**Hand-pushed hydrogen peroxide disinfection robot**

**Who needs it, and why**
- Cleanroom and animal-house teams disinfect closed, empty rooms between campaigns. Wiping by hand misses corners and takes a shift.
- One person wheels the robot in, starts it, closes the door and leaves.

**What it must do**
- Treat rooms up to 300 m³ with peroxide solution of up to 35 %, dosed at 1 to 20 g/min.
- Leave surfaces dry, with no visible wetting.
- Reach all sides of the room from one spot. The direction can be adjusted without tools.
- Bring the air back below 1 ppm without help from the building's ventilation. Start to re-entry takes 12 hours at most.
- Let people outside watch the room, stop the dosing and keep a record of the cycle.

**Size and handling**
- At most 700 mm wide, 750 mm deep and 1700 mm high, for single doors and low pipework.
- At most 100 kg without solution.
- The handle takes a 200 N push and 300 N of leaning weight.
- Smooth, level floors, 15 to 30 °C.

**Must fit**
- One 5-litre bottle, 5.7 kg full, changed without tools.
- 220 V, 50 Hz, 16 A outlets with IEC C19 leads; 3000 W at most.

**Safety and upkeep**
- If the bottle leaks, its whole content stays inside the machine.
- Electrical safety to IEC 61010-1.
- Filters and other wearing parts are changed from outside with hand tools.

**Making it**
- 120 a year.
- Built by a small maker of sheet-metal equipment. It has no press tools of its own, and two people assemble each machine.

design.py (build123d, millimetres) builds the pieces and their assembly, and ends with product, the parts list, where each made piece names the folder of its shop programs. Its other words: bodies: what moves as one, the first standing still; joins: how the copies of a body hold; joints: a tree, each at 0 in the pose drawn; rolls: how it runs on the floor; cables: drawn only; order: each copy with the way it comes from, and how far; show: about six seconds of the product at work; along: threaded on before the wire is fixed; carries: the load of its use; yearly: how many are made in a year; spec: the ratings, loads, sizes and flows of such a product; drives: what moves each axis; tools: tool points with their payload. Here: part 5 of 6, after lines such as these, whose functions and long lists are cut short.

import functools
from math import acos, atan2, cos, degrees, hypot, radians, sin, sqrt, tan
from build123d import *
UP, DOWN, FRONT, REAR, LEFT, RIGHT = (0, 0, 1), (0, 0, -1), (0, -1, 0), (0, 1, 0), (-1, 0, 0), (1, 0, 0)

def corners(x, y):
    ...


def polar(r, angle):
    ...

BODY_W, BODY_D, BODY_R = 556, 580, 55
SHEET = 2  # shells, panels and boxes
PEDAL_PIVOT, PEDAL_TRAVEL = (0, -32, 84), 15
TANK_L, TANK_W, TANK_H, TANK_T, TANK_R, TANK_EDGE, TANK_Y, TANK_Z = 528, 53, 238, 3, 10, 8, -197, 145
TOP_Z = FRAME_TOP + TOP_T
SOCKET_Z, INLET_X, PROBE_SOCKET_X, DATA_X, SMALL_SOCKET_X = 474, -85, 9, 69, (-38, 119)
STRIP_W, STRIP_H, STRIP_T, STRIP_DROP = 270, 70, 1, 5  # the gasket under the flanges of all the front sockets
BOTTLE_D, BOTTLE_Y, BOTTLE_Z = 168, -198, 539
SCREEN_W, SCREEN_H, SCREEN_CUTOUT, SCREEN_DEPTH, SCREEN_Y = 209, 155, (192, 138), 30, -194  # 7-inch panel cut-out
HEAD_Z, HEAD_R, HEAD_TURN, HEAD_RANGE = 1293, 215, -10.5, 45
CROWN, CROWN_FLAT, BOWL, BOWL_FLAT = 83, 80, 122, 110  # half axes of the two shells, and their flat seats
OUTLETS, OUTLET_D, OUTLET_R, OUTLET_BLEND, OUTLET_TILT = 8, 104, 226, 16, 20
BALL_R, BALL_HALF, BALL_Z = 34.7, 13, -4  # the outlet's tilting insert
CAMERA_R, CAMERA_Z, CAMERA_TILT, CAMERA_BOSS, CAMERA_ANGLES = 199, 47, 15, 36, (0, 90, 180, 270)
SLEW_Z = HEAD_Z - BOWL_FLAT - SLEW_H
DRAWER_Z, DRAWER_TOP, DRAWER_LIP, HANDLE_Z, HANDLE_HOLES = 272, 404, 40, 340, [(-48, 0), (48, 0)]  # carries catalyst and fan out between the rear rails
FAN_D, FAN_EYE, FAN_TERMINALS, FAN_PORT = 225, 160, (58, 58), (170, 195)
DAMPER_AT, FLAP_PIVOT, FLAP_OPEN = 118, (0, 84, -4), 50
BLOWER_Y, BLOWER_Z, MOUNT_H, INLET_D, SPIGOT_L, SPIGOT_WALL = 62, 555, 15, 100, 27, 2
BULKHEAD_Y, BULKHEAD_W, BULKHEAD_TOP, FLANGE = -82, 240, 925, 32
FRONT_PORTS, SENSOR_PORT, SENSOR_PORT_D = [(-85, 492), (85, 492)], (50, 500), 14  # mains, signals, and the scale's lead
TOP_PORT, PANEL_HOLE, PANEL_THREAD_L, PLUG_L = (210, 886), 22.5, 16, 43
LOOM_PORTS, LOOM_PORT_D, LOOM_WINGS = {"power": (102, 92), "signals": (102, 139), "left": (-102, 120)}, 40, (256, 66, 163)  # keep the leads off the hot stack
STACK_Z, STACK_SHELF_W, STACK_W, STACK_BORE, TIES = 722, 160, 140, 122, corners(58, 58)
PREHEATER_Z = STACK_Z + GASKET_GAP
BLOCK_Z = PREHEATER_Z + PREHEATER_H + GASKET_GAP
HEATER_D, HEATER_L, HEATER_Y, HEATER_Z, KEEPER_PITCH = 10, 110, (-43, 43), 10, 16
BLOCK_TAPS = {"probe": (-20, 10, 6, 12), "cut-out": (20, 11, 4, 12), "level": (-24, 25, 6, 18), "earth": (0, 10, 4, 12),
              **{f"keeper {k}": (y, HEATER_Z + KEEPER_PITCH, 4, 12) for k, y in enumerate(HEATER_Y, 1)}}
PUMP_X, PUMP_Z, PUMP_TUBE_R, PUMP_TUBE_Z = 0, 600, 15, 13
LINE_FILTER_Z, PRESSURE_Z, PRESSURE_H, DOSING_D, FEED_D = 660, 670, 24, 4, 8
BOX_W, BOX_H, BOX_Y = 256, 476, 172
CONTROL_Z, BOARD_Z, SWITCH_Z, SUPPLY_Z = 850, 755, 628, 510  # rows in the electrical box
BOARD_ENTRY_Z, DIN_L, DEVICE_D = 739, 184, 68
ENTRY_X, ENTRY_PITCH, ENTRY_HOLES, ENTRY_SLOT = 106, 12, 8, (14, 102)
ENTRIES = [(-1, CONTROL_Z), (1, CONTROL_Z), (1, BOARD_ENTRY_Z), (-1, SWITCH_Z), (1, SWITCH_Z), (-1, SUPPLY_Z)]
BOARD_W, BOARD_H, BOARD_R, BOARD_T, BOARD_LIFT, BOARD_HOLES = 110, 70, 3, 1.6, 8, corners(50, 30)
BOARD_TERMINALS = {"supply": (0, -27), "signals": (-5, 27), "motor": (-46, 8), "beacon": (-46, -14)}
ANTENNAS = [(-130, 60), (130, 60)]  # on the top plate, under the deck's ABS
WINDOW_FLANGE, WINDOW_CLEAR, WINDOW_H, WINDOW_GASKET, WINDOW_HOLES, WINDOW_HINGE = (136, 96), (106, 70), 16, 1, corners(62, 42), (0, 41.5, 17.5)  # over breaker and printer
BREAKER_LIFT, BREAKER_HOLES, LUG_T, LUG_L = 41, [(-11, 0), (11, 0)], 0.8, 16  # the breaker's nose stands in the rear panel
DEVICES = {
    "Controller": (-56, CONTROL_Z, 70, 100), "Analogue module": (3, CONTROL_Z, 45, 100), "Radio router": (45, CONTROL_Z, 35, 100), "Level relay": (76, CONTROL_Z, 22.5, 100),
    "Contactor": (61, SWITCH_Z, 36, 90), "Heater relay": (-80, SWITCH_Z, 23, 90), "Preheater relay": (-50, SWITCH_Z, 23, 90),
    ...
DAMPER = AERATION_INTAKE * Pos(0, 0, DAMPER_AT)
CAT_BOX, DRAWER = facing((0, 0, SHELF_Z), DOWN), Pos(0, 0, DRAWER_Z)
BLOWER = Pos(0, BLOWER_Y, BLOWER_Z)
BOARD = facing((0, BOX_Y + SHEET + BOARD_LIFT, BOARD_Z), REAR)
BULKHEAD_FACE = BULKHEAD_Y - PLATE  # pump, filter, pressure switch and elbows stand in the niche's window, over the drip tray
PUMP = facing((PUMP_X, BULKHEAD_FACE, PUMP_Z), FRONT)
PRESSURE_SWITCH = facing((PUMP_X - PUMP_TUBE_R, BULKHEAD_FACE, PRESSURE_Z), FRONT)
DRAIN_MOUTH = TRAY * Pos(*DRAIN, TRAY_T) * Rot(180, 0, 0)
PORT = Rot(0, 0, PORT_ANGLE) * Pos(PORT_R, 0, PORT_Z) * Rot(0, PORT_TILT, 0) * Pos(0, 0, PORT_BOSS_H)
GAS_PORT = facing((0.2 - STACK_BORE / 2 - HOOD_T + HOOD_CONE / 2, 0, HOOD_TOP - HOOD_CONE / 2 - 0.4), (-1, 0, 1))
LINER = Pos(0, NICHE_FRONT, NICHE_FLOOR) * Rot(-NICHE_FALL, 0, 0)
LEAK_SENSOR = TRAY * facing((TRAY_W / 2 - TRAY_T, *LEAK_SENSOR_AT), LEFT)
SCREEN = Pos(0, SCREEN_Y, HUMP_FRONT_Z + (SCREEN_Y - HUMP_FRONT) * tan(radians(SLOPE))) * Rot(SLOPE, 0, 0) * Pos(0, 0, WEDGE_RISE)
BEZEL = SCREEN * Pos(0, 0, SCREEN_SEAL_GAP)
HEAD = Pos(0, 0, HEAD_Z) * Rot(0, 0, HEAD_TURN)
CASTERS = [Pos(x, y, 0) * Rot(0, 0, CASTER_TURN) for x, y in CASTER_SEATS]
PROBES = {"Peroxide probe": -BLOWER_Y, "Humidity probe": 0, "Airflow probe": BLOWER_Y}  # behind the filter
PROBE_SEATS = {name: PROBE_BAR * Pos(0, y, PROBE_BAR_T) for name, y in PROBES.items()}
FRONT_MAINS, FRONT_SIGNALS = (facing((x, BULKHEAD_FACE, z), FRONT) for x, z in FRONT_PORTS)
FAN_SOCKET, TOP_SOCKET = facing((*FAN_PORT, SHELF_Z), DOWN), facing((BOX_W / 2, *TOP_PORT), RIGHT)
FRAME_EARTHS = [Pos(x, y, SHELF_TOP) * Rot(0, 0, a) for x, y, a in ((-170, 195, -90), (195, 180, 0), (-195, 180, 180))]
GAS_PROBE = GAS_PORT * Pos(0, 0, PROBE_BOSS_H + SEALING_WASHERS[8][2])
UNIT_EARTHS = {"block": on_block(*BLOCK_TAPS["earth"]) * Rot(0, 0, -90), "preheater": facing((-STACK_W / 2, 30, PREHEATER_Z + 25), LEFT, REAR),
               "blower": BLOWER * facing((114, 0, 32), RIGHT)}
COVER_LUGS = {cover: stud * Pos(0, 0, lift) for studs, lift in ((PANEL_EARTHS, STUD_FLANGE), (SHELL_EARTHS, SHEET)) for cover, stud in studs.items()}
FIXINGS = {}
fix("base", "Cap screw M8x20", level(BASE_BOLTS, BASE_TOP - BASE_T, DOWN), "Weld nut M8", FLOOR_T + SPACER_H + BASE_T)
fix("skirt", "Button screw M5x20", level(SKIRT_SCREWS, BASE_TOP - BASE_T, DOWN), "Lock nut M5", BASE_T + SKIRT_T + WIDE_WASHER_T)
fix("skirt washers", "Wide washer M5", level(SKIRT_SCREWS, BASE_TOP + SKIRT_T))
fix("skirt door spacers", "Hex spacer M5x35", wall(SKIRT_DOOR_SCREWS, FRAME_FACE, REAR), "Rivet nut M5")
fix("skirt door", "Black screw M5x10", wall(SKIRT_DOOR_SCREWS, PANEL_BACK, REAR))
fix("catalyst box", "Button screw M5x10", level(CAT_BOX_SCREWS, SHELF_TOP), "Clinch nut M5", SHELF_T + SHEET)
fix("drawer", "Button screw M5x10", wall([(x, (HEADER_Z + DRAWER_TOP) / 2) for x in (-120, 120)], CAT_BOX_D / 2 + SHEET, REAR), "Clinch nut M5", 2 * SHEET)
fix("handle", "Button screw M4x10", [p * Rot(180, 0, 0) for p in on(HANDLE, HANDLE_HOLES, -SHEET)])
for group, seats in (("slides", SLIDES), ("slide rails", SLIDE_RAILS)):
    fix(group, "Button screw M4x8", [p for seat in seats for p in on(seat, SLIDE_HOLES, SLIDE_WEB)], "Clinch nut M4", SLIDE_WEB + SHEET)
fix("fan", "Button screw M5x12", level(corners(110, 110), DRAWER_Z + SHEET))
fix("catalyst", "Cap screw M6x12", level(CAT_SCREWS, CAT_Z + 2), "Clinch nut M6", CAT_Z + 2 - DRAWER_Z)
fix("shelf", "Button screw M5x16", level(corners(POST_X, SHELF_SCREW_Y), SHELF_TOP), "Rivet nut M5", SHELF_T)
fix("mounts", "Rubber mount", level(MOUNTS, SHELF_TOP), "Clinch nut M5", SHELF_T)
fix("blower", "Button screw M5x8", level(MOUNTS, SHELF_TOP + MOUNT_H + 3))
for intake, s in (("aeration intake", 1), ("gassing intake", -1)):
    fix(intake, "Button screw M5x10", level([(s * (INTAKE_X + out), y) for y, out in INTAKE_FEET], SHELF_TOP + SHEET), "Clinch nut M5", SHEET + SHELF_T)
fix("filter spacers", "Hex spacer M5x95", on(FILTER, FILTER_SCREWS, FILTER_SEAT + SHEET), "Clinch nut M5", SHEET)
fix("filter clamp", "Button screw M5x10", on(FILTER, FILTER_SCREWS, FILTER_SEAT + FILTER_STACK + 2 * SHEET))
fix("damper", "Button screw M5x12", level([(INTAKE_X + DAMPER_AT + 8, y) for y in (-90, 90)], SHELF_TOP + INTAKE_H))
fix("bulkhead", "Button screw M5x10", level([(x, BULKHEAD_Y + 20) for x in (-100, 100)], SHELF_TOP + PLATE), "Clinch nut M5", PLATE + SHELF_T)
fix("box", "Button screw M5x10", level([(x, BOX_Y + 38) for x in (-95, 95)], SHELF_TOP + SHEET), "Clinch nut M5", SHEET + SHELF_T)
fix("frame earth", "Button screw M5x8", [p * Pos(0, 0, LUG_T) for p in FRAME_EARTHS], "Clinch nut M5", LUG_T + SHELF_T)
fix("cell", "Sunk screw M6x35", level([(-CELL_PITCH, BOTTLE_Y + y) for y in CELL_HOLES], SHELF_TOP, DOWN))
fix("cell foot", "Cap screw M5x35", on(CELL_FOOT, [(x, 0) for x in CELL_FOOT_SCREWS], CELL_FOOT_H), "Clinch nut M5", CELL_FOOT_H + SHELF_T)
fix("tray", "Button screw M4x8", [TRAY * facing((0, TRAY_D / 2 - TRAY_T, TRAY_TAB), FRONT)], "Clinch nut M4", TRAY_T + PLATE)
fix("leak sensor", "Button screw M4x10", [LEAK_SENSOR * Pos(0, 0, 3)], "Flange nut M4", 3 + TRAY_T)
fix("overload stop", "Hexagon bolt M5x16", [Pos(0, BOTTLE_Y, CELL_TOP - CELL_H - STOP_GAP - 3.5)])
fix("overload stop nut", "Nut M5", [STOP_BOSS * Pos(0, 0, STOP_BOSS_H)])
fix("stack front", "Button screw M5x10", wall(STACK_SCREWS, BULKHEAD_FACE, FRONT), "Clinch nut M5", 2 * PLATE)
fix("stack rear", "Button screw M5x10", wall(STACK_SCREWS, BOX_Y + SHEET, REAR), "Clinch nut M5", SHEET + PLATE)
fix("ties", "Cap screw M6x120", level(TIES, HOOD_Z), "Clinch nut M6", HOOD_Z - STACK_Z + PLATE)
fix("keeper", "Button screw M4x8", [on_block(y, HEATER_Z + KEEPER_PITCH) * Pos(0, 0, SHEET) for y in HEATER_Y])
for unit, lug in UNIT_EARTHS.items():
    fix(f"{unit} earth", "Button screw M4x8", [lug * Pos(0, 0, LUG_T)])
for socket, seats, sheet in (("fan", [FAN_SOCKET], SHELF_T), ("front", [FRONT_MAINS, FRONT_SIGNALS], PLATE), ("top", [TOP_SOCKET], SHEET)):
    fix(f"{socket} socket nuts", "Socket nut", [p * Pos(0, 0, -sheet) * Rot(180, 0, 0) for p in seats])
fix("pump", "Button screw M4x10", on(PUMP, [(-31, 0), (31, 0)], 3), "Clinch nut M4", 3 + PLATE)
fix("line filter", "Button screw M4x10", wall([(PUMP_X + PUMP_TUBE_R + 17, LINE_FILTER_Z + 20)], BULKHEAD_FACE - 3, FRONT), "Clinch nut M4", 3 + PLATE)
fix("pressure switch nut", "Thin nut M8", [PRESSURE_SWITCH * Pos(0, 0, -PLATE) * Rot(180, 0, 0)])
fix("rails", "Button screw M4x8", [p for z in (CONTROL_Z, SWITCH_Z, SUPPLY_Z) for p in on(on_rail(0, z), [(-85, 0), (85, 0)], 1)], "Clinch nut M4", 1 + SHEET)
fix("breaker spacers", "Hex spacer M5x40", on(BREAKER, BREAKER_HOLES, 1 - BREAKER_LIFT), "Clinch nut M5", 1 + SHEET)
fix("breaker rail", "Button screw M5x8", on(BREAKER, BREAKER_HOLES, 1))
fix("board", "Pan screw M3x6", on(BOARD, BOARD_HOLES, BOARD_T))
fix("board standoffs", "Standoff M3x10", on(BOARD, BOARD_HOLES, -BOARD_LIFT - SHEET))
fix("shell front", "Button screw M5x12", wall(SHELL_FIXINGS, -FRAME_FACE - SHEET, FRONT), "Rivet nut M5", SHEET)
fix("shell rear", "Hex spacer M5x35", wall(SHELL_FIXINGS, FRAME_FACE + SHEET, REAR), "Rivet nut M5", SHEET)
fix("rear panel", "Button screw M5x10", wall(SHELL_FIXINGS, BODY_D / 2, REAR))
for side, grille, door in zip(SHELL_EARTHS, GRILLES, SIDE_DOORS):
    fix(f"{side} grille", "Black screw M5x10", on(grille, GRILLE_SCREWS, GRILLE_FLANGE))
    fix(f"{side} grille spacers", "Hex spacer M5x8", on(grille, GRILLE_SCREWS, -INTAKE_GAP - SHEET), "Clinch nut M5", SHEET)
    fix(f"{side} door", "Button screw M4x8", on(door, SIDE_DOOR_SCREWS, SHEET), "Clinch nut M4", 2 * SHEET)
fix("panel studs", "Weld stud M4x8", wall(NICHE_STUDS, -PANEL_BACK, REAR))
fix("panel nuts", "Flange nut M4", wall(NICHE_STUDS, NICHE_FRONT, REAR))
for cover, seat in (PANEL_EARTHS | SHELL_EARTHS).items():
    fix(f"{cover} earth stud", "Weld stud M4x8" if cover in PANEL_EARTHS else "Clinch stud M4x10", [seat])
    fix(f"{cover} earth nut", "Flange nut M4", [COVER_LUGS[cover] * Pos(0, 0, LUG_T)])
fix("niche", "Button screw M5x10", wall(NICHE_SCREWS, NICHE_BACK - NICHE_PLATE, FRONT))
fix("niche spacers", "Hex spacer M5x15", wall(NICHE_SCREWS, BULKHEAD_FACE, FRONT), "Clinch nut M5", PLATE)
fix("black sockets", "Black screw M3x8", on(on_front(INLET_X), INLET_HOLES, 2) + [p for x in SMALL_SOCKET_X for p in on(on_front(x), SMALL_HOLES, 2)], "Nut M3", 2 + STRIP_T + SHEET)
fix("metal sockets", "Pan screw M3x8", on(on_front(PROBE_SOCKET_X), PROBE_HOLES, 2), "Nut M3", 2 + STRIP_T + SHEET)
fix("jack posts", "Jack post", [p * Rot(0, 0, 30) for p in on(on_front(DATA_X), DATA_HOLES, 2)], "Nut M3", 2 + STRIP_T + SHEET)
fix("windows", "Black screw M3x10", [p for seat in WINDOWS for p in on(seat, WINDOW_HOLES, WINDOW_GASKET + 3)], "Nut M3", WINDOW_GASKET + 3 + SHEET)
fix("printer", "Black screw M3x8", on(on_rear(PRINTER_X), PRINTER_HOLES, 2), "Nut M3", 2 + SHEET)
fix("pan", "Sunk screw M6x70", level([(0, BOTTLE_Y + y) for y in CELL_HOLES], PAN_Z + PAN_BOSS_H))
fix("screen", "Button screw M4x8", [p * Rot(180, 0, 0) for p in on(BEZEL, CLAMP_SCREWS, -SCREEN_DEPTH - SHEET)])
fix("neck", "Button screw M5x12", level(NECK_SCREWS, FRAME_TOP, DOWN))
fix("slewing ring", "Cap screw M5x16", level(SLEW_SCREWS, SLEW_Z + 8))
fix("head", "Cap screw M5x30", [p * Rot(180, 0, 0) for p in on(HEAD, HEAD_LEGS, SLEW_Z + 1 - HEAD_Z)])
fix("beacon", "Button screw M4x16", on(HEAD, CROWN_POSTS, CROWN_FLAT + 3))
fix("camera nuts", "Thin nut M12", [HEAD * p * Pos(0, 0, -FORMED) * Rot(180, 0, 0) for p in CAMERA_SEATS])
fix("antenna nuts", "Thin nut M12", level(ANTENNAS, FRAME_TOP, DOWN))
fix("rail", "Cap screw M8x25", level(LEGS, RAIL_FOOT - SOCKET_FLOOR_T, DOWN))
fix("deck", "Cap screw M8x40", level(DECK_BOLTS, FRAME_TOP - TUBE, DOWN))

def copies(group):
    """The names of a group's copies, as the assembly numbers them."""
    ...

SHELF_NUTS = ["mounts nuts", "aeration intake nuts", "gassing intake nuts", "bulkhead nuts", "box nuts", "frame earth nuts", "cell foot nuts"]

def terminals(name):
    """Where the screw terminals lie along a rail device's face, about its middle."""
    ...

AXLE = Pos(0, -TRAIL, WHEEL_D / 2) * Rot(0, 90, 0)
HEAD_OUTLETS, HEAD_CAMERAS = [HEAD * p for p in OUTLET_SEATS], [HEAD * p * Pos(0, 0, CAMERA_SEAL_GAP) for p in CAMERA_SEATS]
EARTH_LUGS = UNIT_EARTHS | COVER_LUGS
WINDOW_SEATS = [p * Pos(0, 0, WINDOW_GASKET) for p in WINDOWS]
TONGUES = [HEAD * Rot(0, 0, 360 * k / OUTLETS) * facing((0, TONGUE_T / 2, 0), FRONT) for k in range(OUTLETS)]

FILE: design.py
def names(piece, *numbers):
    """Copies by their numbers, or the first so many."""
    return [f"{piece}-{k}" for k in (numbers if len(numbers) > 1 else range(1, numbers[0] + 1))]


def joined(copy_names, host, how):
    return [[name, host, how] for name in copy_names]


def paired(first, second, how):
    return [[a, b, how] for a, b in zip(first, second)]


# ---------------------------------------------------------------- joins

RAIL_POSTS = {"Shelf rail-1": (1, 3), "Shelf rail-2": (2, 4), "Rim plate-1": (1, 2, 3, 4),
              "Cross rail-1": (1, 2), "Cross rail-2": (1, 2), "Cross rail-3": (3, 4), "Cross rail-4": (3, 4), "Cross rail-5": (1, 2), "Sill rail-1": (3, 4)}
PRESSED = {"Shelf-1": SHELF_NUTS, "Catalyst box-1": ["catalyst box nuts", "drawer nuts", "slides nuts"], "Drawer-1": ["catalyst nuts", "slide rails nuts"], "Filter seat-1": ["filter spacers nuts"],
           "Bulkhead-1": ["pump nuts", "line filter nuts", "tray nuts", "niche spacers nuts"], "Vaporizer shelf-1": ["stack front nuts", "stack rear nuts", "ties nuts"],
           "Electrical box-1": ["rails nuts", "breaker spacers nuts", "board standoffs"], "Aeration intake-1": ["right grille spacers nuts"], "Gassing intake-1": ["left grille spacers nuts"],
           "Side shell-1": ["right door nuts", "right earth stud"], "Side shell-2": ["left door nuts", "left earth stud"]}
HOSES = {"Dip tube-1": ["Bottle coupling-1"], "Feed hose-1": ["Coupling insert-1", "Line filter-1"], "Pump tube-1": ["Line filter-1", "Pressure switch-1"],
         "Dosing tube-1": ["Pressure switch-1", "Lance gland-1"], "Pan hose-1": ["Drain elbow-1", "Check valve-1"]}
CLIPS = {"Feed hose-1": names("Feed hose clip", 2), "Pump tube-1": names("Tube clip", 1, 2), "Dosing tube-1": names("Tube clip", 3, 4), "Pan hose-1": names("Pan hose clip", 2)}
joins = [  # welds are TIG
    *joined(["Base band-1", *names("Caster boss", 4)], "Base plate-1", "weld"), *joined(names("Foot cap", 2), "Base plate-1", "press"),
    *joined([*names("Post", 4), "Cross rail-5", "Sill rail-1", *copies("base nuts")], "Floor plate-1", "weld"),  # the nuts are projection-welded
    *joined(["Cross rail-5", *names("Shelf rail", 2)], "Tank rack-1", "weld"), ["Catch tank-1", "Tank rack-1", "rests"],
    *[[a, b, "weld"] for k in (1, 2) for a, b in ((f"Rail socket-{k}", f"Post-{k}"), (f"Socket floor-{k}", f"Rail socket-{k}"), (f"Top rail-{k}", f"Rail socket-{k}"), (f"Top rail-{k}", f"Post-{k + 2}"))],
    *[[rail, post, "weld"] for rail, ends in RAIL_POSTS.items() for post in names("Post", *ends)],
    *paired(copies("shelf nuts"), names("Shelf rail", 1, 2, 1, 2), "stake"), *paired(copies("skirt door spacers nuts"), names("Post", 3, 3, 4, 4), "stake"),
    *paired(names("Crush sleeve", 4), names("Top rail", 1, 2, 1, 2), "weld"),
    *paired(copies("shell front nuts") + copies("shell rear nuts"), names("Cross rail", 1, 2, 1, 2, 3, 4, 3, 4), "stake"),
    *[[nut, host, "press"] for host, groups in PRESSED.items() for group in groups for nut in copies(group)],
    ["Box seal-1", "Rear panel-1", "glue"], *paired(names("Intake seal", 2), names("Side shell", 2), "glue"),  # self-adhesive
    ["Socket gasket-1", "Front panel-1", "glue"], ["Filter seal-1", "Filter seat-1", "glue"], ["Screen seal-1", "Screen-1", "glue"], ["Scale mat-1", "Scale pan-1", "glue"],  # self-adhesive
    *joined(["Small grommet-1", *names("Elbow grommet", 2)], "Bulkhead-1", "snap"), *joined(names("Large grommet", len(LOOM_PORTS)), "Vaporizer shelf-1", "snap"),
    *joined(names("Cable entry", len(ENTRIES)), "Electrical box-1", "snap"),

    *joined(["Inlet spigot-1", "Filter seat-1", "Probe bar-1"], "Gassing intake-1", "weld"), ["Filter guide-1", "Filter seat-1", "weld"], ["Stack spigot-1", "Vaporizer shelf-1", "weld"],
    *joined(names("Inlet clamp", 2), "Inlet sleeve-1", "clamp"), *paired(names("Stack clamp", 4), names("Stack sleeve", 1, 1, 2, 2), "clamp"),
    # The sleeves are pushed on, and it is their band clamps that hold them
    *joined(["Inlet sleeve-1", "Stack sleeve-1"], "Blower casing-1", "press"), ["Inlet sleeve-1", "Inlet spigot-1", "press"], ["Stack sleeve-1", "Stack spigot-1", "press"],
    ["Stack sleeve-2", "Hood spigot-1", "press"], ["Stack sleeve-2", "Riser-1", "press"],
    *[join for piece in ("Outlet duct", "Outlet housing") for join in paired(names("Outlet sleeve", OUTLETS), names(piece, OUTLETS), "press")],
    *paired(names("Outlet clamp", 2 * OUTLETS), 2 * names("Outlet sleeve", OUTLETS), "clamp"),
    *joined(["Screen frame-1", "Screen glass-1"], "Screen-1", "glue"),  # sold so
    ["Beacon lens-1", "Beacon base-1", "snap"], ["Riser lagging-1", "Riser-1", "press"], ["Bottle-1", "Scale mat-1", "rests"], ["Dust filter-1", "Catalyst-1", "rests"],
    ["Coupling insert-1", "Bottle coupling-1", "snap"], ["Loop plug-1", "Remote stop socket-1", "press"],
    *joined(["Drain pipe-1", "Stop boss-1"], "Drip tray-1", "weld"), ["Drain hose-1", "Drain pipe-1", "press"],
    *joined(["Hood flange-1", "Hood spigot-1", "Probe boss-1"], "Hood-1", "weld"),
    *[[hose, end, "press"] for hose, ends in HOSES.items() for end in ends],  # pushed over barbs
    *[[clip, hose, "clamp"] for hose, clips in CLIPS.items() for clip in clips], ["Lance gland-1", "Lance-1", "crimp"],  # by its ferrule
    *[[f"{name}-1", f"DIN rail-{(CONTROL_Z, SWITCH_Z, SUPPLY_Z).index(row) + 1}", "snap"] for name, (_, row, _, _) in DEVICES.items() if name != "Breaker"],
    ["Breaker-1", "Breaker rail-1", "snap"],
    *joined(["Niche flange-1", "Niche back-1", "Niche collar-1"], "Niche liner-1", "weld"), ["Socket hood-1", "Front panel-1", "weld"],
    # The studs are welded by capacitor discharge
    *joined(copies("panel studs") + copies("front earth stud"), "Front panel-1", "weld"), *joined(copies("rear earth stud"), "Rear panel-1", "weld"),
    *joined(names("Deck boss", 4), "Deck-1", "glue"),
    *joined(names("Rail plug", 2), "Push rail-1", "weld"),
    *joined(["Neck foot-1", "Neck cap-1"], "Neck-1", "weld"),
    *joined([*names("Plenum wall", 2), "Plenum collar-1", *names("Head leg", 3)], "Plenum floor-1", "weld"),
    *joined(names("Plenum wall", 2) + names("Crown post", 3), "Plenum lid-1", "weld"), ["Plenum wall-1", "Plenum wall-2", "weld"],  # gas-tight, at both upright seams
    *paired(names("Outlet duct", OUTLETS), names("Plenum wall", 1, 1, 1, 1, 2, 2, 2, 2), "weld"),
    # An elastic adhesive bonds tongues and outlets to both shells, and fills the seam between them
    *[join for shell in ("Lower head shell-1", "Upper head shell-1") for join in joined(names("Seam tongue", OUTLETS) + names("Outlet housing", OUTLETS), shell, "glue")],
    *paired(names("Outlet ring", OUTLETS) + names("Outlet tab", OUTLETS), names("Outlet housing", OUTLETS) + names("Outlet insert", OUTLETS), "glue"),  # sold so
]

# ---------------------------------------------------------------- bodies and joints


def way(place, local=UP):
    return list(Plane(place).from_local_coords(local) - place.position)


def hinge(name, base, place, local=UP, **more):
    return {"name": name, "type": "hinge", "on": base, "moves": name, "at": list(place.position), "axis": way(place, local), **more}


CASTER_NAMES = ["front left", "front right", "rear left", "rear right"]
WINDOW_NAMES = ["breaker window", "printer window"]
bodies = {
    "frame": ["Base plate-1"],
    **{f"{side} swivel": [f"Caster fork-{k}"] for k, side in enumerate(CASTER_NAMES, 1)},
    **{f"{side} wheel": [f"Caster wheel-{k}"] for k, side in enumerate(CASTER_NAMES, 1)},
    **{f"{side} brake": [f"Caster pedal-{k}"] for k, side in enumerate(CASTER_NAMES[:2], 1)},
    "head": ["Slewing inner ring-1", "Plenum floor-1", "Plenum lid-1", "Plenum collar-1", "Head seal-1", "Lower head shell-1", "Upper head shell-1", "Beacon base-1", "Beacon lens-1",
             *names("Plenum wall", 2), *names("Head leg", 3), *names("Crown post", 3), *names("Camera seal", 4), *names("Camera", 4), *names("Camera lens", 4),
             *[n for piece in ("Outlet duct", "Outlet sleeve", "Outlet housing", "Outlet ring", "Seam tongue") for n in names(piece, OUTLETS)], *names("Outlet clamp", 2 * OUTLETS),
             *copies("head"), *copies("beacon"), *copies("camera nuts")],
    **{f"outlet {k}": [f"Outlet insert-{k}", f"Outlet tab-{k}"] for k in range(1, OUTLETS + 1)},
    "pump": ["Pump rotor-1"], "blower": ["Blower wheel-1"], "aeration fan": ["Fan impeller-1"], "flap": ["Damper flap-1"],
    **{name: [f"Window lid-{k}"] for k, name in enumerate(WINDOW_NAMES, 1)},
}
joints = [
    *[hinge(f"{side} swivel", "frame", p * Pos(0, 0, 85)) for side, p in zip(CASTER_NAMES, CASTERS)],
    *[hinge(f"{side} wheel", f"{side} swivel", p * AXLE) for side, p in zip(CASTER_NAMES, CASTERS)],
    *[hinge(f"{side} brake", f"{side} swivel", p * Pos(PEDAL_PIVOT), RIGHT, range=[0, PEDAL_TRAVEL], holds_by=[f"Caster pedal-{k}", f"Caster fork-{k}"])
      for k, (side, p) in enumerate(zip(CASTER_NAMES[:2], CASTERS), 1)],
    hinge("head", "frame", Pos(0, 0, SLEW_Z + 8), range=[-HEAD_RANGE - HEAD_TURN, HEAD_RANGE - HEAD_TURN], holds_by=["Head seal-1", "Riser-1"]),
    *[hinge(f"outlet {k}", "head", p * Pos(0, 0, BALL_Z), RIGHT, range=[-OUTLET_TILT, OUTLET_TILT], holds_by=[f"Outlet insert-{k}", f"Outlet housing-{k}"]) for k, p in enumerate(HEAD_OUTLETS, 1)],
    hinge("pump", "frame", PUMP * Pos(0, 0, -20), DOWN),
    hinge("blower", "frame", BLOWER * Pos(76, 0, 0), LEFT),
    hinge("aeration fan", "frame", DRAWER * Pos(0, 0, -80)),
    hinge("flap", "frame", DAMPER * Pos(FLAP_PIVOT), RIGHT, range=[0, FLAP_OPEN], holds_by="load"),
    *[hinge(name, "frame", p * Pos(WINDOW_HINGE), LEFT, range=[0, 100], holds_by=[f"Window lid-{k}", f"Window frame-{k}"]) for k, (name, p) in enumerate(zip(WINDOW_NAMES, WINDOW_SEATS), 1)],
]

# ---------------------------------------------------------------- order of assembly


def put(what, towards, travel=60):
    return {"put": [what] if isinstance(what, str) else what, "from": list(towards), "travel": travel}


def drive(*groups, sense=1):
    """Steps that bring groups of fixings in along their own axes."""
    steps = {}
    for group in groups:
        length = FIXINGS[group][0].rpartition("x")[2]
        for name, place in zip(copies(group), FIXINGS[group][1]):
            axis = tuple(round(sense * v, 4) for v in way(place))
            steps.setdefault((group, axis), put([], axis, int(length) + 2 if length.isdigit() else 14))["put"].append(name)
    return list(steps.values())


def aside(name, steps, towards, travel=60):
    """Builds a group aside, and brings it in."""
    return [{"group": name, "steps": steps}, put("@" + name, towards, travel)]


def led(what, *moves):
    """A step along straight moves, from its place outward."""
    return {"put": [what] if isinstance(what, str) else what, "path": [list(move) for move in moves]}


def from_the_sides(group, along):
    """Screws that come in through the frame's open sides, and then go up or down."""
    return [led(name, (0, 0, along), (place.position.X / 2, 0, 0)) for name, place in zip(copies(group), FIXINGS[group][1])]


def first(*what):
    return {"put": list(what)}


def threaded(*what):
    return {"put": list(what), "in_place": "threaded"}


def clipped(hose):
    """A hose takes its clips, and is led to its barbs."""
    name = hose.rpartition("-")[0].lower()
    return [{"group": name, "steps": [first(hose), *[{"put": [clip], "along": hose} for clip in CLIPS[hose]]]}, threaded("@" + name)]


def earthed(what):
    """An earth lug goes on a cover's stud, or under a unit's screw."""
    return [put(f"Earth lug M4-{list(EARTH_LUGS).index(what) + 1}", way(EARTH_LUGS[what]), 20), *drive(f"{what} earth nut" if what in COVER_LUGS else f"{what} earth")]


def stack_gasket(k):
    return [put(f"Stack gasket-{k}", UP), put(names("Gasket limiter", *range(4 * k + 1, 4 * k + 5)), UP)]


def side_shell(k, side, inward):
    return [first(f"Side shell-{k}"), *drive(f"{side} earth stud", sense=-1), *drive(f"{side} door nuts"), put(f"Intake seal-{k}", inward), *earthed(side)]


SCREEN_UP = way(SCREEN)
base_steps = [first("Base plate-1"), put(names("Caster boss", 4), DOWN), put("Base band-1", DOWN), put(names("Foot cap", 2), UP, 20)]
caster_steps = [put([f"Caster {part}-{k}" for part in ("stem", "fork", "wheel", "pedal")[:4 if k < 3 else 3]], DOWN) for k in range(1, 5)]
frame_steps = [
    first("Floor plate-1"), *drive("base nuts"), put(names("Post", 4), UP), put("Cross rail-5", FRONT), led("Tank rack-1", (0, 20, 0), (600, 0, 0)),
    put("Rim plate-1", FRONT, 520), put(names("Rail socket", 2), UP, 110), put(names("Socket floor", 2), DOWN),
    put("Shelf rail-1", LEFT), put("Shelf rail-2", RIGHT), put(names("Top rail", 2), UP), put(names("Cross rail", 1, 2), FRONT), put([*names("Cross rail", 3, 4), "Sill rail-1"], REAR),
    put(names("Crush sleeve", 4), UP), *drive("shelf nuts", "shell front nuts", "shell rear nuts", "skirt door spacers nuts", sense=-1),
]
drawer_steps = [
    first("Drawer-1"), *drive("catalyst nuts", "slide rails nuts"), put("Slide rail-1", RIGHT), put("Slide rail-2", LEFT), *drive("slide rails"),
    put("Drawer handle-1", REAR), *drive("handle"), put(["Fan stator-1", "Fan impeller-1"], DOWN), *drive("fan"),
    put("Catalyst gasket-1", UP, 140), put(names("Gasket limiter", 4), UP), put("Catalyst-1", UP, 140), *drive("catalyst"), put("Dust filter-1", UP),
]
box_steps = [first("Catalyst box-1"), *drive("catalyst box nuts", "drawer nuts", "slides nuts"), put("Drawer slide-1", LEFT), put("Drawer slide-2", RIGHT), *drive("slides")]
shelf_steps = [
    {"group": "shelf", "steps": [first("Shelf-1"), *drive(*SHELF_NUTS), *aside("catalyst box", box_steps, DOWN), *drive("catalyst box"), put("Mains socket-1", DOWN), *drive("fan socket nuts")]},
    led("@shelf", (0, 0, 180), (600, 0, 0)), put(names("Earth lug M5", 3), UP), *from_the_sides("shelf", 100), *drive("frame earth"),
]
gassing_steps = [
    *drive("mounts"), put(["Blower casing-1", "Blower wheel-1"], UP), *drive("blower"), *earthed("blower"),
    put("Inlet sleeve-1", LEFT), put(names("Inlet clamp", 2), LEFT, 90), put("Stack sleeve-1", UP), put(names("Stack clamp", 2), UP, 70),
    *aside("gassing intake", [first("Gassing intake-1"), put("Inlet spigot-1", RIGHT), put("Probe bar-1", UP), *drive("left grille spacers nuts", "left grille spacers"),
                              *aside("filter seat", [first("Filter seat-1"), put("Filter guide-1", LEFT), *drive("filter spacers nuts")], LEFT, 120), put("Filter seal-1", LEFT, 120), *drive("filter spacers")], LEFT, 160),
    *drive("gassing intake"), put([f"{name}-1" for name in PROBES], UP, 90),
    *aside("aeration intake", [first("Aeration intake-1"), *drive("right grille spacers nuts", "right grille spacers")], RIGHT, 160), *drive("aeration intake"), put(["Damper frame-1", "Damper flap-1"], RIGHT, 80), *drive("damper"),
    *aside("bulkhead", [first("Bulkhead-1"), *drive("pump nuts", "line filter nuts", "tray nuts", "niche spacers nuts", "niche spacers"),
                        put(["Small grommet-1", *names("Elbow grommet", 2), "Mains panel plug-1", "Signal socket-1"], FRONT, 20), *drive("front socket nuts"),
                        put(["Pump motor-1", "Pump head-1", "Pump rotor-1", "Pump cover-1"], FRONT), put(["Line filter-1", "Pressure switch-1"], FRONT), *drive("pump", "line filter", "pressure switch nut")], FRONT, 220),
    *drive("bulkhead"),
    *aside("vaporizer shelf", [first("Vaporizer shelf-1"), put("Stack spigot-1", DOWN), *drive("stack front nuts", "stack rear nuts", "ties nuts"), put(names("Large grommet", len(LOOM_PORTS)), UP, 20)], UP, 60),
    *drive("stack front"),
    *aside("electrical box", [first("Electrical box-1"), *drive("rails nuts", "breaker spacers nuts"), *drive("board standoffs", sense=-1), put(names("Cable entry", len(ENTRIES)), REAR, 20),
                              put("Signal socket-2", RIGHT, 20), *drive("top socket nuts")], REAR, 130),
    *drive("box", "stack rear"),
    *stack_gasket(1), put("Preheater-1", UP), *earthed("preheater"), *stack_gasket(2),
    *aside("block", [first("Vaporizer block-1"), put(names("Cartridge heater", 2), RIGHT, 115), put(names("Heater keeper", 2), RIGHT), *drive("keeper"), *earthed("block"),
                     put("Sealing washer M6-1", RIGHT, 20), put(["Block probe-1", "Level probe-1", "Thermal cutout-1"], RIGHT, 30)], UP),
    *stack_gasket(3),
    *aside("hood", [first("Hood-1"), put("Hood flange-1", DOWN), put("Hood spigot-1", UP), put("Probe boss-1", way(GAS_PORT)), put("Sealing washer M8-1", way(GAS_PORT), 20), put("Gas probe-1", way(GAS_PORT))], UP, 120),
    *drive("ties"), put("Stack sleeve-2", UP), put(names("Stack clamp", 3, 4), UP, 70),
    *aside("lance", [first("Lance gland-1"), put("Lance-1", REAR), put("Sealing washer M10-1", REAR)], FRONT, 70),
    *aside("drain elbow", [first("Drain elbow-1"), put("Sealing washer M10-2", REAR, 20)], FRONT, 40), *clipped("Pump tube-1"), *clipped("Dosing tube-1"),
    {"group": "tray", "steps": [first("Drip tray-1"), put("Drain pipe-1", way(DRAIN_MOUTH)), put("Stop boss-1", UP), put("Leak sensor-1", way(LEAK_SENSOR), 20), *drive("leak sensor", "leak sensor nuts")]},
    led("@tray", (0, 0, 22), (0, -240, 0)), *drive("tray"), put("Drain hose-1", way(DRAIN_MOUTH), 30),
    *clipped("Pan hose-1"), led("Check valve-1", (0, 0, -13), (0, -30, 0), (0, -120, 120)),
    *aside("overload stop", [first(*copies("overload stop")), put(copies("overload stop nut"), DOWN, 20)], UP, 20),
    *aside("scale", [first("Cell foot-1"), put("Load cell-1", UP), *drive("cell")], UP), *drive("cell foot"),
    put(names("DIN rail", 3), REAR, 120), *drive("rails", "breaker spacers"), put("Breaker rail-1", REAR), *drive("breaker rail"),
    put([f"{name}-1" for name in DEVICES], REAR, 120), put("Interface board-1", REAR, 120), *drive("board"),
]
plenum_steps = [
    first("Plenum floor-1"), put("Plenum collar-1", DOWN), put(names("Head leg", 3), DOWN), put("Plenum wall-1", UP, 100), put("Plenum wall-2", UP, 100),
    *[put(f"Outlet duct-{k}", way(p)) for k, p in enumerate(HEAD_OUTLETS, 1)], put("Plenum lid-1", UP), put(names("Crown post", 3), UP), put("Head seal-1", DOWN, 20),
]
head_steps = [
    *plenum_steps, *[put(f"Outlet sleeve-{k}", way(p), 30) for k, p in enumerate(HEAD_OUTLETS, 1)],
    *[put(names("Outlet clamp", k, k + OUTLETS), way(p), 70) for k, p in enumerate(HEAD_OUTLETS, 1)],
    *aside("bowl", [first("Lower head shell-1"), *[put(f"Seam tongue-{k}", way(p, LEFT), 20) for k, p in enumerate(TONGUES, 1)]], DOWN, 130),
    *aside("neck", [first("Neck-1"), put("Neck cap-1", UP), put("Neck foot-1", DOWN), put(["Slewing outer ring-1", "Slewing inner ring-1"], UP), *drive("slewing ring")], DOWN), *drive("head"),
    *[put([f"Outlet {part}-{k}" for part in ("housing", "ring", "insert", "tab")], way(p), 70) for k, p in enumerate(HEAD_OUTLETS, 1)],
    *aside("crown", [first("Upper head shell-1"), *[put(f"Camera seal-{k}", way(p), 30) for k, p in enumerate(HEAD_CAMERAS, 1)],
                     *[put([f"Camera-{k}", f"Camera lens-{k}"], way(p), 30) for k, p in enumerate(HEAD_CAMERAS, 1)],
                     *[put(nut, way(p, DOWN), 24) for nut, p in zip(copies("camera nuts"), HEAD_CAMERAS)]], UP, 100),
    put("Beacon base-1", UP), *drive("beacon"), put("Beacon lens-1", UP, 80),
]
deck_steps = [
    first("Deck-1"), put(names("Deck boss", 4), DOWN, 80),
    *aside("screen", [first("Screen-1", "Screen frame-1", "Screen glass-1"), put("Screen seal-1", way(SCREEN, DOWN), 40)], SCREEN_UP),
    put(names("Screen clamp", 4), way(SCREEN, DOWN), 40), *drive("screen"),
    *aside("head", head_steps, UP, 120), *aside("top plate", [first("Top plate-1"), put(names("Antenna", 2), UP), *drive("antenna nuts")], DOWN, 80), *drive("neck"),
    *aside("riser", [first("Riser-1"), put("Riser lagging-1", DOWN, 220)], DOWN, 300),
]
front_steps = [
    first("Front panel-1"), put("Socket hood-1", FRONT), *drive("panel studs", "front earth stud"), *earthed("front"),
    *aside("niche", [first("Niche liner-1"), put("Niche flange-1", FRONT), put("Niche back-1", REAR), put("Niche collar-1", way(LINER)), put("Niche seal-1", FRONT)], REAR), *drive("panel nuts"),
    put("Socket gasket-1", FRONT), put(["Mains inlet-1", "Remote stop socket-1", "Network socket-1", "Probe socket-1", "Data socket-1"], FRONT),
    *drive("black sockets", "metal sockets", "jack posts", "black sockets nuts", "metal sockets nuts", "jack posts nuts"), put("Loop plug-1", FRONT, 20),
]
rear_steps = [
    first("Rear panel-1"), *drive("rear earth stud"), *earthed("rear"), put("Box seal-1", FRONT), put(["Stop button-1", "Printer-1"], REAR), put("Stop button nut-1", FRONT), *drive("printer", "printer nuts"),
    *[put([f"Window {part}-{k}" for part in ("gasket", "frame", "lid")], REAR) for k in (1, 2)], *drive("windows", "windows nuts"),
]
order = [
    *aside("base", base_steps, UP), put("Skirt-1", UP), *drive("skirt", "skirt washers", "skirt nuts"),
    put(names("Shell spacer", 4), UP), *aside("frame", frame_steps, UP, 300), put(copies("base"), DOWN), *caster_steps, *shelf_steps, *gassing_steps,
    *aside("top", deck_steps, UP, 300), *from_the_sides("deck", -130), put("Signal plug-2", RIGHT, 20),
    *aside("push rail", [first("Push rail-1"), put(names("Rail plug", 2), DOWN)], UP, 600), *drive("rail"),
    *aside("right shell", side_shell(1, "right", LEFT), RIGHT, 170), *aside("left shell", side_shell(2, "left", RIGHT), LEFT, 170), *drive("shell front", "shell rear"),
    led(["Mains coupler-1", "Signal plug-1"], (0, -25, 0), (0, 0, 40), (0, -200, 0)), *aside("front", front_steps, FRONT, 220), *drive("niche"), put("Scale post-1", UP, 70), put("Scale pan-1", UP), *drive("pan"), put("Scale mat-1", UP, 20),
    *aside("rear", rear_steps, REAR), *drive("rear panel"),
    # What is serviced goes in last, and comes out the same way
    led("Catch tank-1", (0, 0, 8), (TANK_L + 30, 0, 0)),
    *aside("drawer", drawer_steps, REAR, 470), *drive("drawer"), led("Mains plug-1", (0, 0, -60), (0, 140, 0)), *drive("skirt door spacers"), put("Skirt door-1", REAR), *drive("skirt door"),
    put(["Fine filter-1", "Prefilter-1"], LEFT, 130), put("Filter clamp-1", LEFT), *drive("filter clamp"),
    put(["Grille-1", "Side door-1"], RIGHT), put(["Grille-2", "Side door-2"], LEFT), *drive("right grille", "left grille", "right door", "left door"),
    {"group": "bottle", "steps": [first("Bottle-1", "Bottle cap-1", "Bottle bail-1"), put("Bottle coupling-1", way(PORT), 25), threaded("Dip tube-1")]}, led("@bottle", (0, 0, 16), (0, -200, 0)),
    put("Coupling insert-1", way(PORT), 20), *clipped("Feed hose-1"),
]

# ---------------------------------------------------------------- cables
# 220 V 16 A: inlet -> front coupler -> breaker (two poles; overload and short circuit C 16 A, earth leakage 30 mA) -> mains filter -> contactor, fan fuse and supply fuse.
#   Contactor -> 10 A fuse -> heater relay -> two cartridge heaters (1350 W, 6.1 A); -> 6.3 A fuse -> preheater relay -> preheater (1000 W, 4.5 A);
#   -> 2 A fuse -> blower relay -> blower (170 W, 0.8 A).
#   2 A fuse -> fan relay -> the drawer's socket -> aeration fan (170 W, 0.8 A). 2 A fuse -> power supply. 2790 W and 12.7 A in all.
# 24 V 4.2 A, from the power supply and never switched: controller with its analogue module, router, level relay, screen, printer, probes, cameras, beacon and the stop loop.
#   Interface board: stop loop -> 2 A fuse -> A4988 -> pump motor (1 A a phase); power supply -> 0.5 A fuse -> beacon (0.13 A) -> MOSFET.
#   Step, direction, enable and lamp come from the controller, which keeps the beacon lit until the room's probe reads under 1 ppm.
#   It stops the pump when water and peroxide in the air together reach 80 % of saturation.
#   Analogue module: peroxide, humidity and airflow probes, gas and block Pt100, load cell, and the room probe's socket. Level relay: level probe and leak sensor.
#   Router: four cameras, two antennas and the network socket. Controller: screen, data socket, printer and the coils of all relays.
# Stop loop: stop button, thermal cut-out, pressure switch, level relay and remote stop socket are linked in series on the stop terminal. They end the gassing: they feed
#   the contactor's coil (heaters and blower), the pump's driver and an input of the controller, which logs the cycle as failed and must be reset before it gasses again.
#   The remote stop's lead takes the place of the shorting plug, so a lead that is cut or pulled out opens the loop.
#   Aeration runs on after a trip or a remote stop; only the stop button, by its second contact in the fan relay's coil, stops the fan too.
# Earth: inlet -> earth terminal -> frame, block, preheater, blower, fan, mains filter, power supply and rear panel; inlet -> front panel; frame -> each side shell.
# The front panel, the top and the drawer each part at a keyed plug.

MAINS, SIGNAL, HOT, EARTH, LOW_VOLT = "black rubber", "grey plastic", "white rubber", "#7fae3a plastic", "#2d55a5 plastic"
HOT_EARTH = "#7fae3a rubber"  # silicone for 180 C, like the other leads on block and preheater
DEVICE_FACE = BOX_Y + SHEET + DEVICE_D


def cable(d, finish, *points):
    """A cable along straight runs, bent at a little over three diameters; what lies above the neck cap turns with the head."""
    points = [Vector(p) for p in points]
    runs = [(b - a).normalized() for a, b in zip(points, points[1:])]
    stations = [(points[0], runs[0])]
    for corner, before, after in zip(points[1:], runs, runs[1:]):
        reach = 3.3 * d * tan(radians(before.get_angle(after)) / 2)
        stations += [(corner - before * reach, before), (corner + after * reach, after)] if reach > 1 else [(corner, before + after)]
    stations.append((points[-1], runs[-1]))
    return {"d": d, "finish": finish, "through": [["head" if p.Z > SLEW_Z - 30 else "frame", list(p), list(run)] for p, run in stations]}


def terminal(name, number, upper=True, lift=24):
    """The last two points of a cable that ends on a rail device."""
    x, z, _, h = DEVICES[name]
    x, z = x + terminals(name)[number], z + (h / 2 - 9) * (1 if upper else -1)
    return [(x, DEVICE_FACE + lift, z), (x, DEVICE_FACE, z)]


def on_breaker(side, lift):
    """The last two points of a cable that ends in the breaker's upper or lower face."""
    x, z, _, h = DEVICES["Breaker"]
    return [(x, DEVICE_FACE + 24, z + side * (h / 2 + out)) for out in (lift, 0)]


def from_lug(lug, run):
    return [(lug * Pos(LUG_L + out, 0, 2.2)).position for out in (0, run)]


def entry(side, row, number, y, to=DEVICE_FACE + 24):
    """From y in front of the electrical box, through one way of a cable entry."""
    z = row + ENTRY_PITCH * (number - 3.5)
    return [(side * ENTRY_X, y, z), (side * ENTRY_X, to, z)]


def on_board(x, y, lift=18):
    """The last two points of a cable that ends on a terminal of the interface board."""
    return [(BOARD * Pos(x, y, BOARD_T + z)).position for z in (10 + lift, 10)]


def link(d, finish, start, end, *between):
    return cable(d, finish, *start[::-1], *between, *end)


def down_the_neck(angle):
    """From inside the head, between two ducts, beside the riser and round a slack loop to under the top plate."""
    turning = [(HEAD * Pos(*polar(r, angle), z)).position for r, z in ((150, -72), (44.5, -88), (44.5, -146))]
    return turning + [(*polar(r, angle + HEAD_TURN), z) for r, z in ((84, 1090), (60, 1050), (60, 980))]


def pin(socket, x, y, run):
    """The last two points of a cable that ends in the back of a plug or, if run is negative, of its socket."""
    end = PLUG_L if run > 0 else -PANEL_THREAD_L
    return [(socket * Pos(x, y, z)).position for z in (end + run, end)]


def to_top_plug(k):
    """Down from under the top plate into the plug on the electrical box."""
    corner, end = pin(TOP_SOCKET, *polar(6, 60 * k), 20 + 5 * k)
    return [(corner.X, corner.Y - 60, 980), (corner.X, corner.Y, 940), corner, end]


def from_top_socket(y, z):
    return pin(TOP_SOCKET, y, z, -20)


def camera_cable(k, *rest):
    tail = HEAD_CAMERAS[k] * Pos(0, 0, -22)
    return cable(3, SIGNAL, tail.position, (tail * Pos(0, 0, -28)).position, *down_the_neck(CAMERA_ANGLES[k]), *rest, *to_top_plug(k))


def from_socket(x, back, plug, lane, dx, dz, z=SOCKET_Z):
    """From a socket of the front panel, round a loop beside the niche that lets the panel be drawn out, into a plug on the bulkhead."""
    step = 9 * lane
    corner, end = pin(plug, dx, dz, 32 + step)
    side, near, top = (165 - step) * (1 if end.X > 0 else -1), step - 238, 640 - step
    return [(x, back - BODY_D / 2 - STRIP_T, z), (x, near, z), (side, near, z), (side, near, top), (side, corner.Y, top), (side, corner.Y, end.Z), corner, end]


def through(port, dx, dy, *heights):
    """Straight up or down through a grommet of the vaporizer shelf."""
    return [(LOOM_PORTS[port][0] + dx, LOOM_PORTS[port][1] + dy, z) for z in heights]


def to_control_row(way_in, dx, dy, lift):
    """From under the blower's motor, up through the signals' grommet and into the electrical box."""
    return [*through("signals", dx, dy, 484, 760), *entry(1, CONTROL_Z, way_in, LOOM_PORTS["signals"][1] + dy, DEVICE_FACE + lift)]


def from_the_scale(dx):
    return [(SENSOR_PORT[0] + dx, y, SENSOR_PORT[1]) for y in (-130, -60)] + [(72 + 2 * dx, 0, 484)]


def from_block(y, z, out, x):
    return [(u, y, BLOCK_Z + z) for u in (STACK_W / 2 + out, x)]


def down_from_block(y, z, out, x, way_in, lift):
    """From the block's right face, down through the power grommet and into the electrical box."""
    lane = 8 * way_in - 50
    bend = (x, LOOM_PORTS["power"][1] + lane, BLOCK_Z + z)
    return [*from_block(y, z, out, x), bend, *through("power", ENTRY_X - LOOM_PORTS["power"][0], lane, 745), *entry(1, SWITCH_Z, way_in, bend[1], DEVICE_FACE + lift)]


def from_probe(name, z):
    x, y, seat = PROBE_SEATS[name].position
    return [(x, y, seat + 30), (x, y, z)]


def shell_earth(frame_lug, shell_lug):
    """Round the outside of the post, with slack that lets the shell be drawn off."""
    low, high = from_lug(frame_lug, 45), from_lug(shell_lug, 60)
    return cable(3, EARTH, *low, (low[1].X, low[1].Y, high[1].Z), (low[1].X, high[1].Y, high[1].Z), *high[::-1])


SCREEN_PLUG = BEZEL * Pos(50, 20, -SCREEN_DEPTH)
FAN_LEAD = Vector(*FAN_TERMINALS, DRAWER_Z - 102) + Vector(0, 12, 0)
cables = [
    # Front panel
    cable(8, MAINS, *from_socket(INLET_X, 24, FRONT_MAINS, 0, 0, -2)),
    cable(3, EARTH, *from_socket(INLET_X - 10, 24, FRONT_MAINS, -1, 0, 6, SOCKET_Z + 8)),
    *[cable(4, SIGNAL, *from_socket(x, back, FRONT_SIGNALS, 2 - k, *corners(4, 4)[k])) for k, (x, back) in enumerate(((SMALL_SOCKET_X[0], 20), (PROBE_SOCKET_X, 18), (DATA_X, 12), (SMALL_SOCKET_X[1], 20)))],
    cable(8, MAINS, *pin(FRONT_MAINS, 0, -2, -30)[::-1], (-ENTRY_X, 40, SUPPLY_Z - 30), *entry(-1, SUPPLY_Z, 1, 120), (-ENTRY_X, DEVICE_FACE + 24, 585), *on_breaker(1, 30)),
    cable(3, EARTH, *pin(FRONT_MAINS, 0, 6, -30)[::-1], (-ENTRY_X, 0, SUPPLY_Z - 18), *entry(-1, SUPPLY_Z, 2, 120, 220), (-92, DEVICE_FACE + 18, SUPPLY_Z - 36), *terminal("Earth terminal", 0, False, 18)),

    cable(4, SIGNAL, *pin(FRONT_SIGNALS, 4, 4, -30)[::-1], (ENTRY_X, 0, 490), (ENTRY_X, 155, 490), *entry(1, SWITCH_Z, 0, 155, DEVICE_FACE + 32), *terminal("Stop terminal", 0, True, 32)),
    cable(4, SIGNAL, *pin(FRONT_SIGNALS, 4, -4, -30)[::-1], *to_control_row(0, -5, 9, 24), *terminal("Radio router", 2, False)),
    cable(4, SIGNAL, *pin(FRONT_SIGNALS, -4, -4, -30)[::-1], *to_control_row(1, -5, 0, 32), *terminal("Controller", 5, False, 32)),
    cable(4, SIGNAL, *pin(FRONT_SIGNALS, -4, 4, -30)[::-1], *to_control_row(2, -5, -9, 27), *terminal("Analogue module", 3, False, 27)),
    # Scale and tray
    cable(3, SIGNAL, (-118, BOTTLE_Y, 476), (-135, BOTTLE_Y, 476), (-135, -140, 476), (-110, -140, 508), (20, -140, 508), *from_the_scale(-2), *to_control_row(3, -11, 5, 14), *terminal("Analogue module", 0, False, 14)),
    cable(3, SIGNAL, *[(LEAK_SENSOR * Pos(0, y, 13)).position for y in (-7, 10)], (SENSOR_PORT[0] + 2, -160, SENSOR_PORT[1]), *from_the_scale(2)[1:], *to_control_row(4, -11, -5, 18), *terminal("Level relay", 0, False, 18)),
    cable(3, SIGNAL, *[(PRESSURE_SWITCH * Pos(0, 0, -z)).position for z in (9, 28)], (72, BULKHEAD_FACE + 28, PRESSURE_Z), (72, 60, PRESSURE_Z), *through("signals", 4, -2, 690),
          *entry(1, BOARD_ENTRY_Z, 6, 137, DEVICE_FACE + 38), (ENTRY_X, DEVICE_FACE + 38, 695), *terminal("Stop terminal", 0, True, 38)),
    # Blower, fan and pump
    cable(6, MAINS, (110, BLOWER_Y + 45, BLOWER_Z), (110, 132, BLOWER_Z), *entry(1, SWITCH_Z, 2, 132), *terminal("Blower relay", 0, False)),
    cable(3, EARTH, *from_lug(UNIT_EARTHS["blower"], 25), *entry(1, SWITCH_Z, 1, 145, DEVICE_FACE + 18), (ENTRY_X - 30, DEVICE_FACE + 18, 568), (DEVICES["Earth terminal"][0], DEVICE_FACE + 18, 568), *terminal("Earth terminal", 0, True, 18)),
    *[cable(d, finish, FAN_LEAD + Vector(dx, 0, 0), *[(x + dx, FAN_PORT[1] - dx, FAN_LEAD.Z) for x in (FAN_LEAD.X, FAN_PORT[0])], pin(FAN_SOCKET, dx, dx, 20)[1]) for d, finish, dx in ((6, MAINS, 2), (3, EARTH, -4))],
    cable(6, MAINS, pin(FAN_SOCKET, 2, 2, -20)[1], (FAN_PORT[0] + 2, FAN_PORT[1] - 2, 560), (160, 142, 600), *entry(1, SWITCH_Z, 4, 142), *terminal("Fan relay", 0)),
    cable(3, EARTH, pin(FAN_SOCKET, -4, -4, -20)[1], (FAN_PORT[0] - 4, FAN_PORT[1] + 4, 550), (150, 154, 590), *entry(1, SWITCH_Z, 3, 154, DEVICE_FACE + 14), (ENTRY_X - 30, DEVICE_FACE + 14, 574), (DEVICES["Earth terminal"][0], DEVICE_FACE + 14, 574),
          *terminal("Earth terminal", 0, True, 14)),
    cable(4, SIGNAL, (PUMP_X + 21, BULKHEAD_Y + 15, PUMP_Z), (80, BULKHEAD_Y + 15, PUMP_Z), (80, 60, 660), *through("signals", 4, -10, 690), *entry(1, BOARD_ENTRY_Z, 5, 129, on_board(0, 0)[0].Y), *on_board(*BOARD_TERMINALS["motor"])),
    # Vaporizer
    cable(6, HOT, (-30, STACK_W / 2 + 20, PREHEATER_Z + 23), (-30, 122, PREHEATER_Z + 23), (-ENTRY_X, 122, PREHEATER_Z + 23), *entry(-1, SWITCH_Z, 2, 122), *terminal("Preheater relay", 0, False)),
    cable(3, HOT_EARTH, *from_lug(UNIT_EARTHS["preheater"], 6), (-96, 80, 750), *through("left", 6, -8, 750, 680), *entry(-1, SUPPLY_Z, 5, 122, DEVICE_FACE + 28), *terminal("Earth terminal", 0, True, 28)),
    *[cable(4, HOT, *down_from_block(y, HEATER_Z, 6, 122 - 16 * k, 5 + 2 * k, 33 + 5 * k), *terminal("Heater relay", k, True, 33 + 5 * k)) for k, y in enumerate(HEATER_Y)],
    cable(4, HOT, *down_from_block(*BLOCK_TAPS["cut-out"][:2], 14, 114, 6, 24), *terminal("Stop terminal", 0, False)),
    cable(3, HOT_EARTH, *from_lug(UNIT_EARTHS["block"], 6), (94, 20, 750), *through("power", -8, 0, 750, 690), (-ENTRY_X + 10, 140, 680), *entry(-1, SUPPLY_Z, 6, 140), *terminal("Earth terminal", 0)),
    *[cable(3, HOT, *from_block(*BLOCK_TAPS[name][:2], out, x), (x, BLOCK_TAPS[name][0], CONTROL_Z + ENTRY_PITCH * (k + 1.5)), *entry(1, CONTROL_Z, 5 + k, 100, DEVICE_FACE + 36 + 4 * k),
            *terminal(unit, -1, True, 36 + 4 * k)) for k, (name, out, x, unit) in enumerate((("level", 15, 98, "Level relay"), ("probe", 14, 110, "Analogue module")))],
    cable(3, SIGNAL, (GAS_PROBE * Pos(0, 0, 18)).position, (GAS_PROBE * Pos(0, 0, 42)).position, (-100, 60, 890), *entry(-1, CONTROL_Z, 5, 130, DEVICE_FACE + 14), *terminal("Analogue module", 0, True, 14)),
    *[cable(4, SIGNAL, *from_probe(name, CONTROL_Z + ENTRY_PITCH * (k - 1.5)), *entry(-1, CONTROL_Z, 2 + k, 140, DEVICE_FACE + 22 + 5 * k), *terminal("Analogue module", 1 + k, True, 22 + 5 * k)) for k, name in enumerate(PROBES)],
    # Covers and frame
    cable(3, EARTH, *from_lug(COVER_LUGS["front"], 24), (-125, -250, 460), (-96, -250, 466), (-96, 24 - BODY_D / 2 - STRIP_T, 466)),
    cable(3, EARTH, *from_lug(COVER_LUGS["rear"], 24), (-95, 277, 700), (-95, 277, 455), (DEVICES["Earth terminal"][0], 277, 455), *terminal("Earth terminal", 0, True, 35)),
    shell_earth(FRAME_EARTHS[1], COVER_LUGS["right"]), shell_earth(FRAME_EARTHS[2], COVER_LUGS["left"]),
    cable(3, EARTH, *from_lug(FRAME_EARTHS[0], 29), (-150, 150, SUPPLY_Z - 6), *entry(-1, SUPPLY_Z, 3, 150, DEVICE_FACE + 14), *terminal("Earth terminal", 0, False, 14)),
    # Deck and head
    camera_cable(0), camera_cable(1), camera_cable(2, (-60, 110, 972), (100, 110, 972)), camera_cable(3, (100, -80, 972)),
    cable(4, SIGNAL, *[(HEAD * Pos(*polar(r, 315), z)).position for r, z in ((0, CROWN_FLAT), (0, 58), (100, 55), (150, 42))], *down_the_neck(315), (170, -20, 980), *to_top_plug(4)),
    cable(5, SIGNAL, SCREEN_PLUG.position, (SCREEN_PLUG * Pos(0, 0, -90)).position, (190, -60, 970), *to_top_plug(5)),
    *[cable(3, MAINS, (x, y, TOP_Z - 16), (x, y, 940), *entry(side, CONTROL_Z, 7, 140, DEVICE_FACE + 16 + 12 * (side < 0)), *terminal("Radio router", 1 + side, True, 16 + 12 * (side < 0))) for side, (x, y) in zip((-1, 1), ANTENNAS)],
    # In the electrical box
    link(4, SIGNAL, from_top_socket(4, 4), terminal("Radio router", 1, True, 20), (92, DEVICE_FACE + 20, TOP_PORT[1] + 4)),
    link(4, SIGNAL, from_top_socket(-4, 4), terminal("Controller", 5, True, 44), (92, DEVICE_FACE + 44, TOP_PORT[1] + 16)),
    link(3, LOW_VOLT, from_top_socket(0, -4), on_board(*BOARD_TERMINALS["beacon"]), (92, TOP_PORT[0], BOARD_Z + BOARD_TERMINALS["beacon"][1])),
    link(4, MAINS, on_breaker(-1, 15), terminal("Mains filter", 2, False), (-10, DEVICE_FACE + 24, 450)),
    link(3, EARTH, terminal("Earth terminal", 0, True, 14), terminal("Power supply", 0, True, 14), (-71, DEVICE_FACE + 14, 570), (20.5, DEVICE_FACE + 14, 570)),
    link(3, EARTH, terminal("Earth terminal", 0, False, 14), terminal("Mains filter", 0, False, 14), (-71, DEVICE_FACE + 14, 452), (-18, DEVICE_FACE + 14, 452)),
    link(4, MAINS, terminal("Mains filter", 2), terminal("Contactor", 1, False)),
    *[link(d, MAINS, terminal("Contactor", 0, True, lift), terminal(f"{load} fuse", 0, True, lift)) for load, d, lift in (("Heater", 4, 34), ("Preheater", 4, 28), ("Blower", 3, 22))],
    *[link(d, MAINS, terminal(f"{load} fuse", 0, False, lift), terminal(f"{load} relay", 0, False, lift)) for load, d, lift in (("Heater", 4, 34), ("Preheater", 4, 18), ("Blower", 3, 14))],
    link(3, MAINS, terminal("Mains filter", 0, True, 28), terminal("Fan fuse", 0, False, 28)),
    link(3, MAINS, terminal("Fan fuse", 0, True, 14), terminal("Fan relay", 0, True, 14)),
    link(3, MAINS, terminal("Mains filter", 1, True, 20), terminal("Supply fuse", 0, False, 20)),
    link(3, MAINS, terminal("Supply fuse", 0, True, 39), terminal("Power supply", 1, False, 39)),
    link(3, LOW_VOLT, terminal("Level relay", 1, False, 42), terminal("Stop terminal", 0, True, 42), (106, DEVICE_FACE + 42, 790), (106, DEVICE_FACE + 42, 710)),
    link(3, LOW_VOLT, terminal("Level relay", 0, True, 14), terminal("Radio router", 0, True, 14)),
    link(3, LOW_VOLT, terminal("Power supply", 4, True, 42), on_board(BOARD_TERMINALS["supply"][0] + 5, BOARD_TERMINALS["supply"][1]), (20, DEVICE_FACE + 42, 692), (0, DEVICE_FACE - 32, 692)),
    link(3, LOW_VOLT, terminal("Stop terminal", 0, False, 20), terminal("Fan relay", 0, False, 20)),
    link(3, LOW_VOLT, terminal("Power supply", 3, True, 38), terminal("Controller", 4, False, 38), (36, DEVICE_FACE + 38, 790)),
    link(3, LOW_VOLT, terminal("Power supply", 5, True, 14), terminal("Stop terminal", 0, False, 14)),
    link(3, LOW_VOLT, terminal("Stop terminal", 0, True, 14), terminal("Contactor", 1, True, 14)),
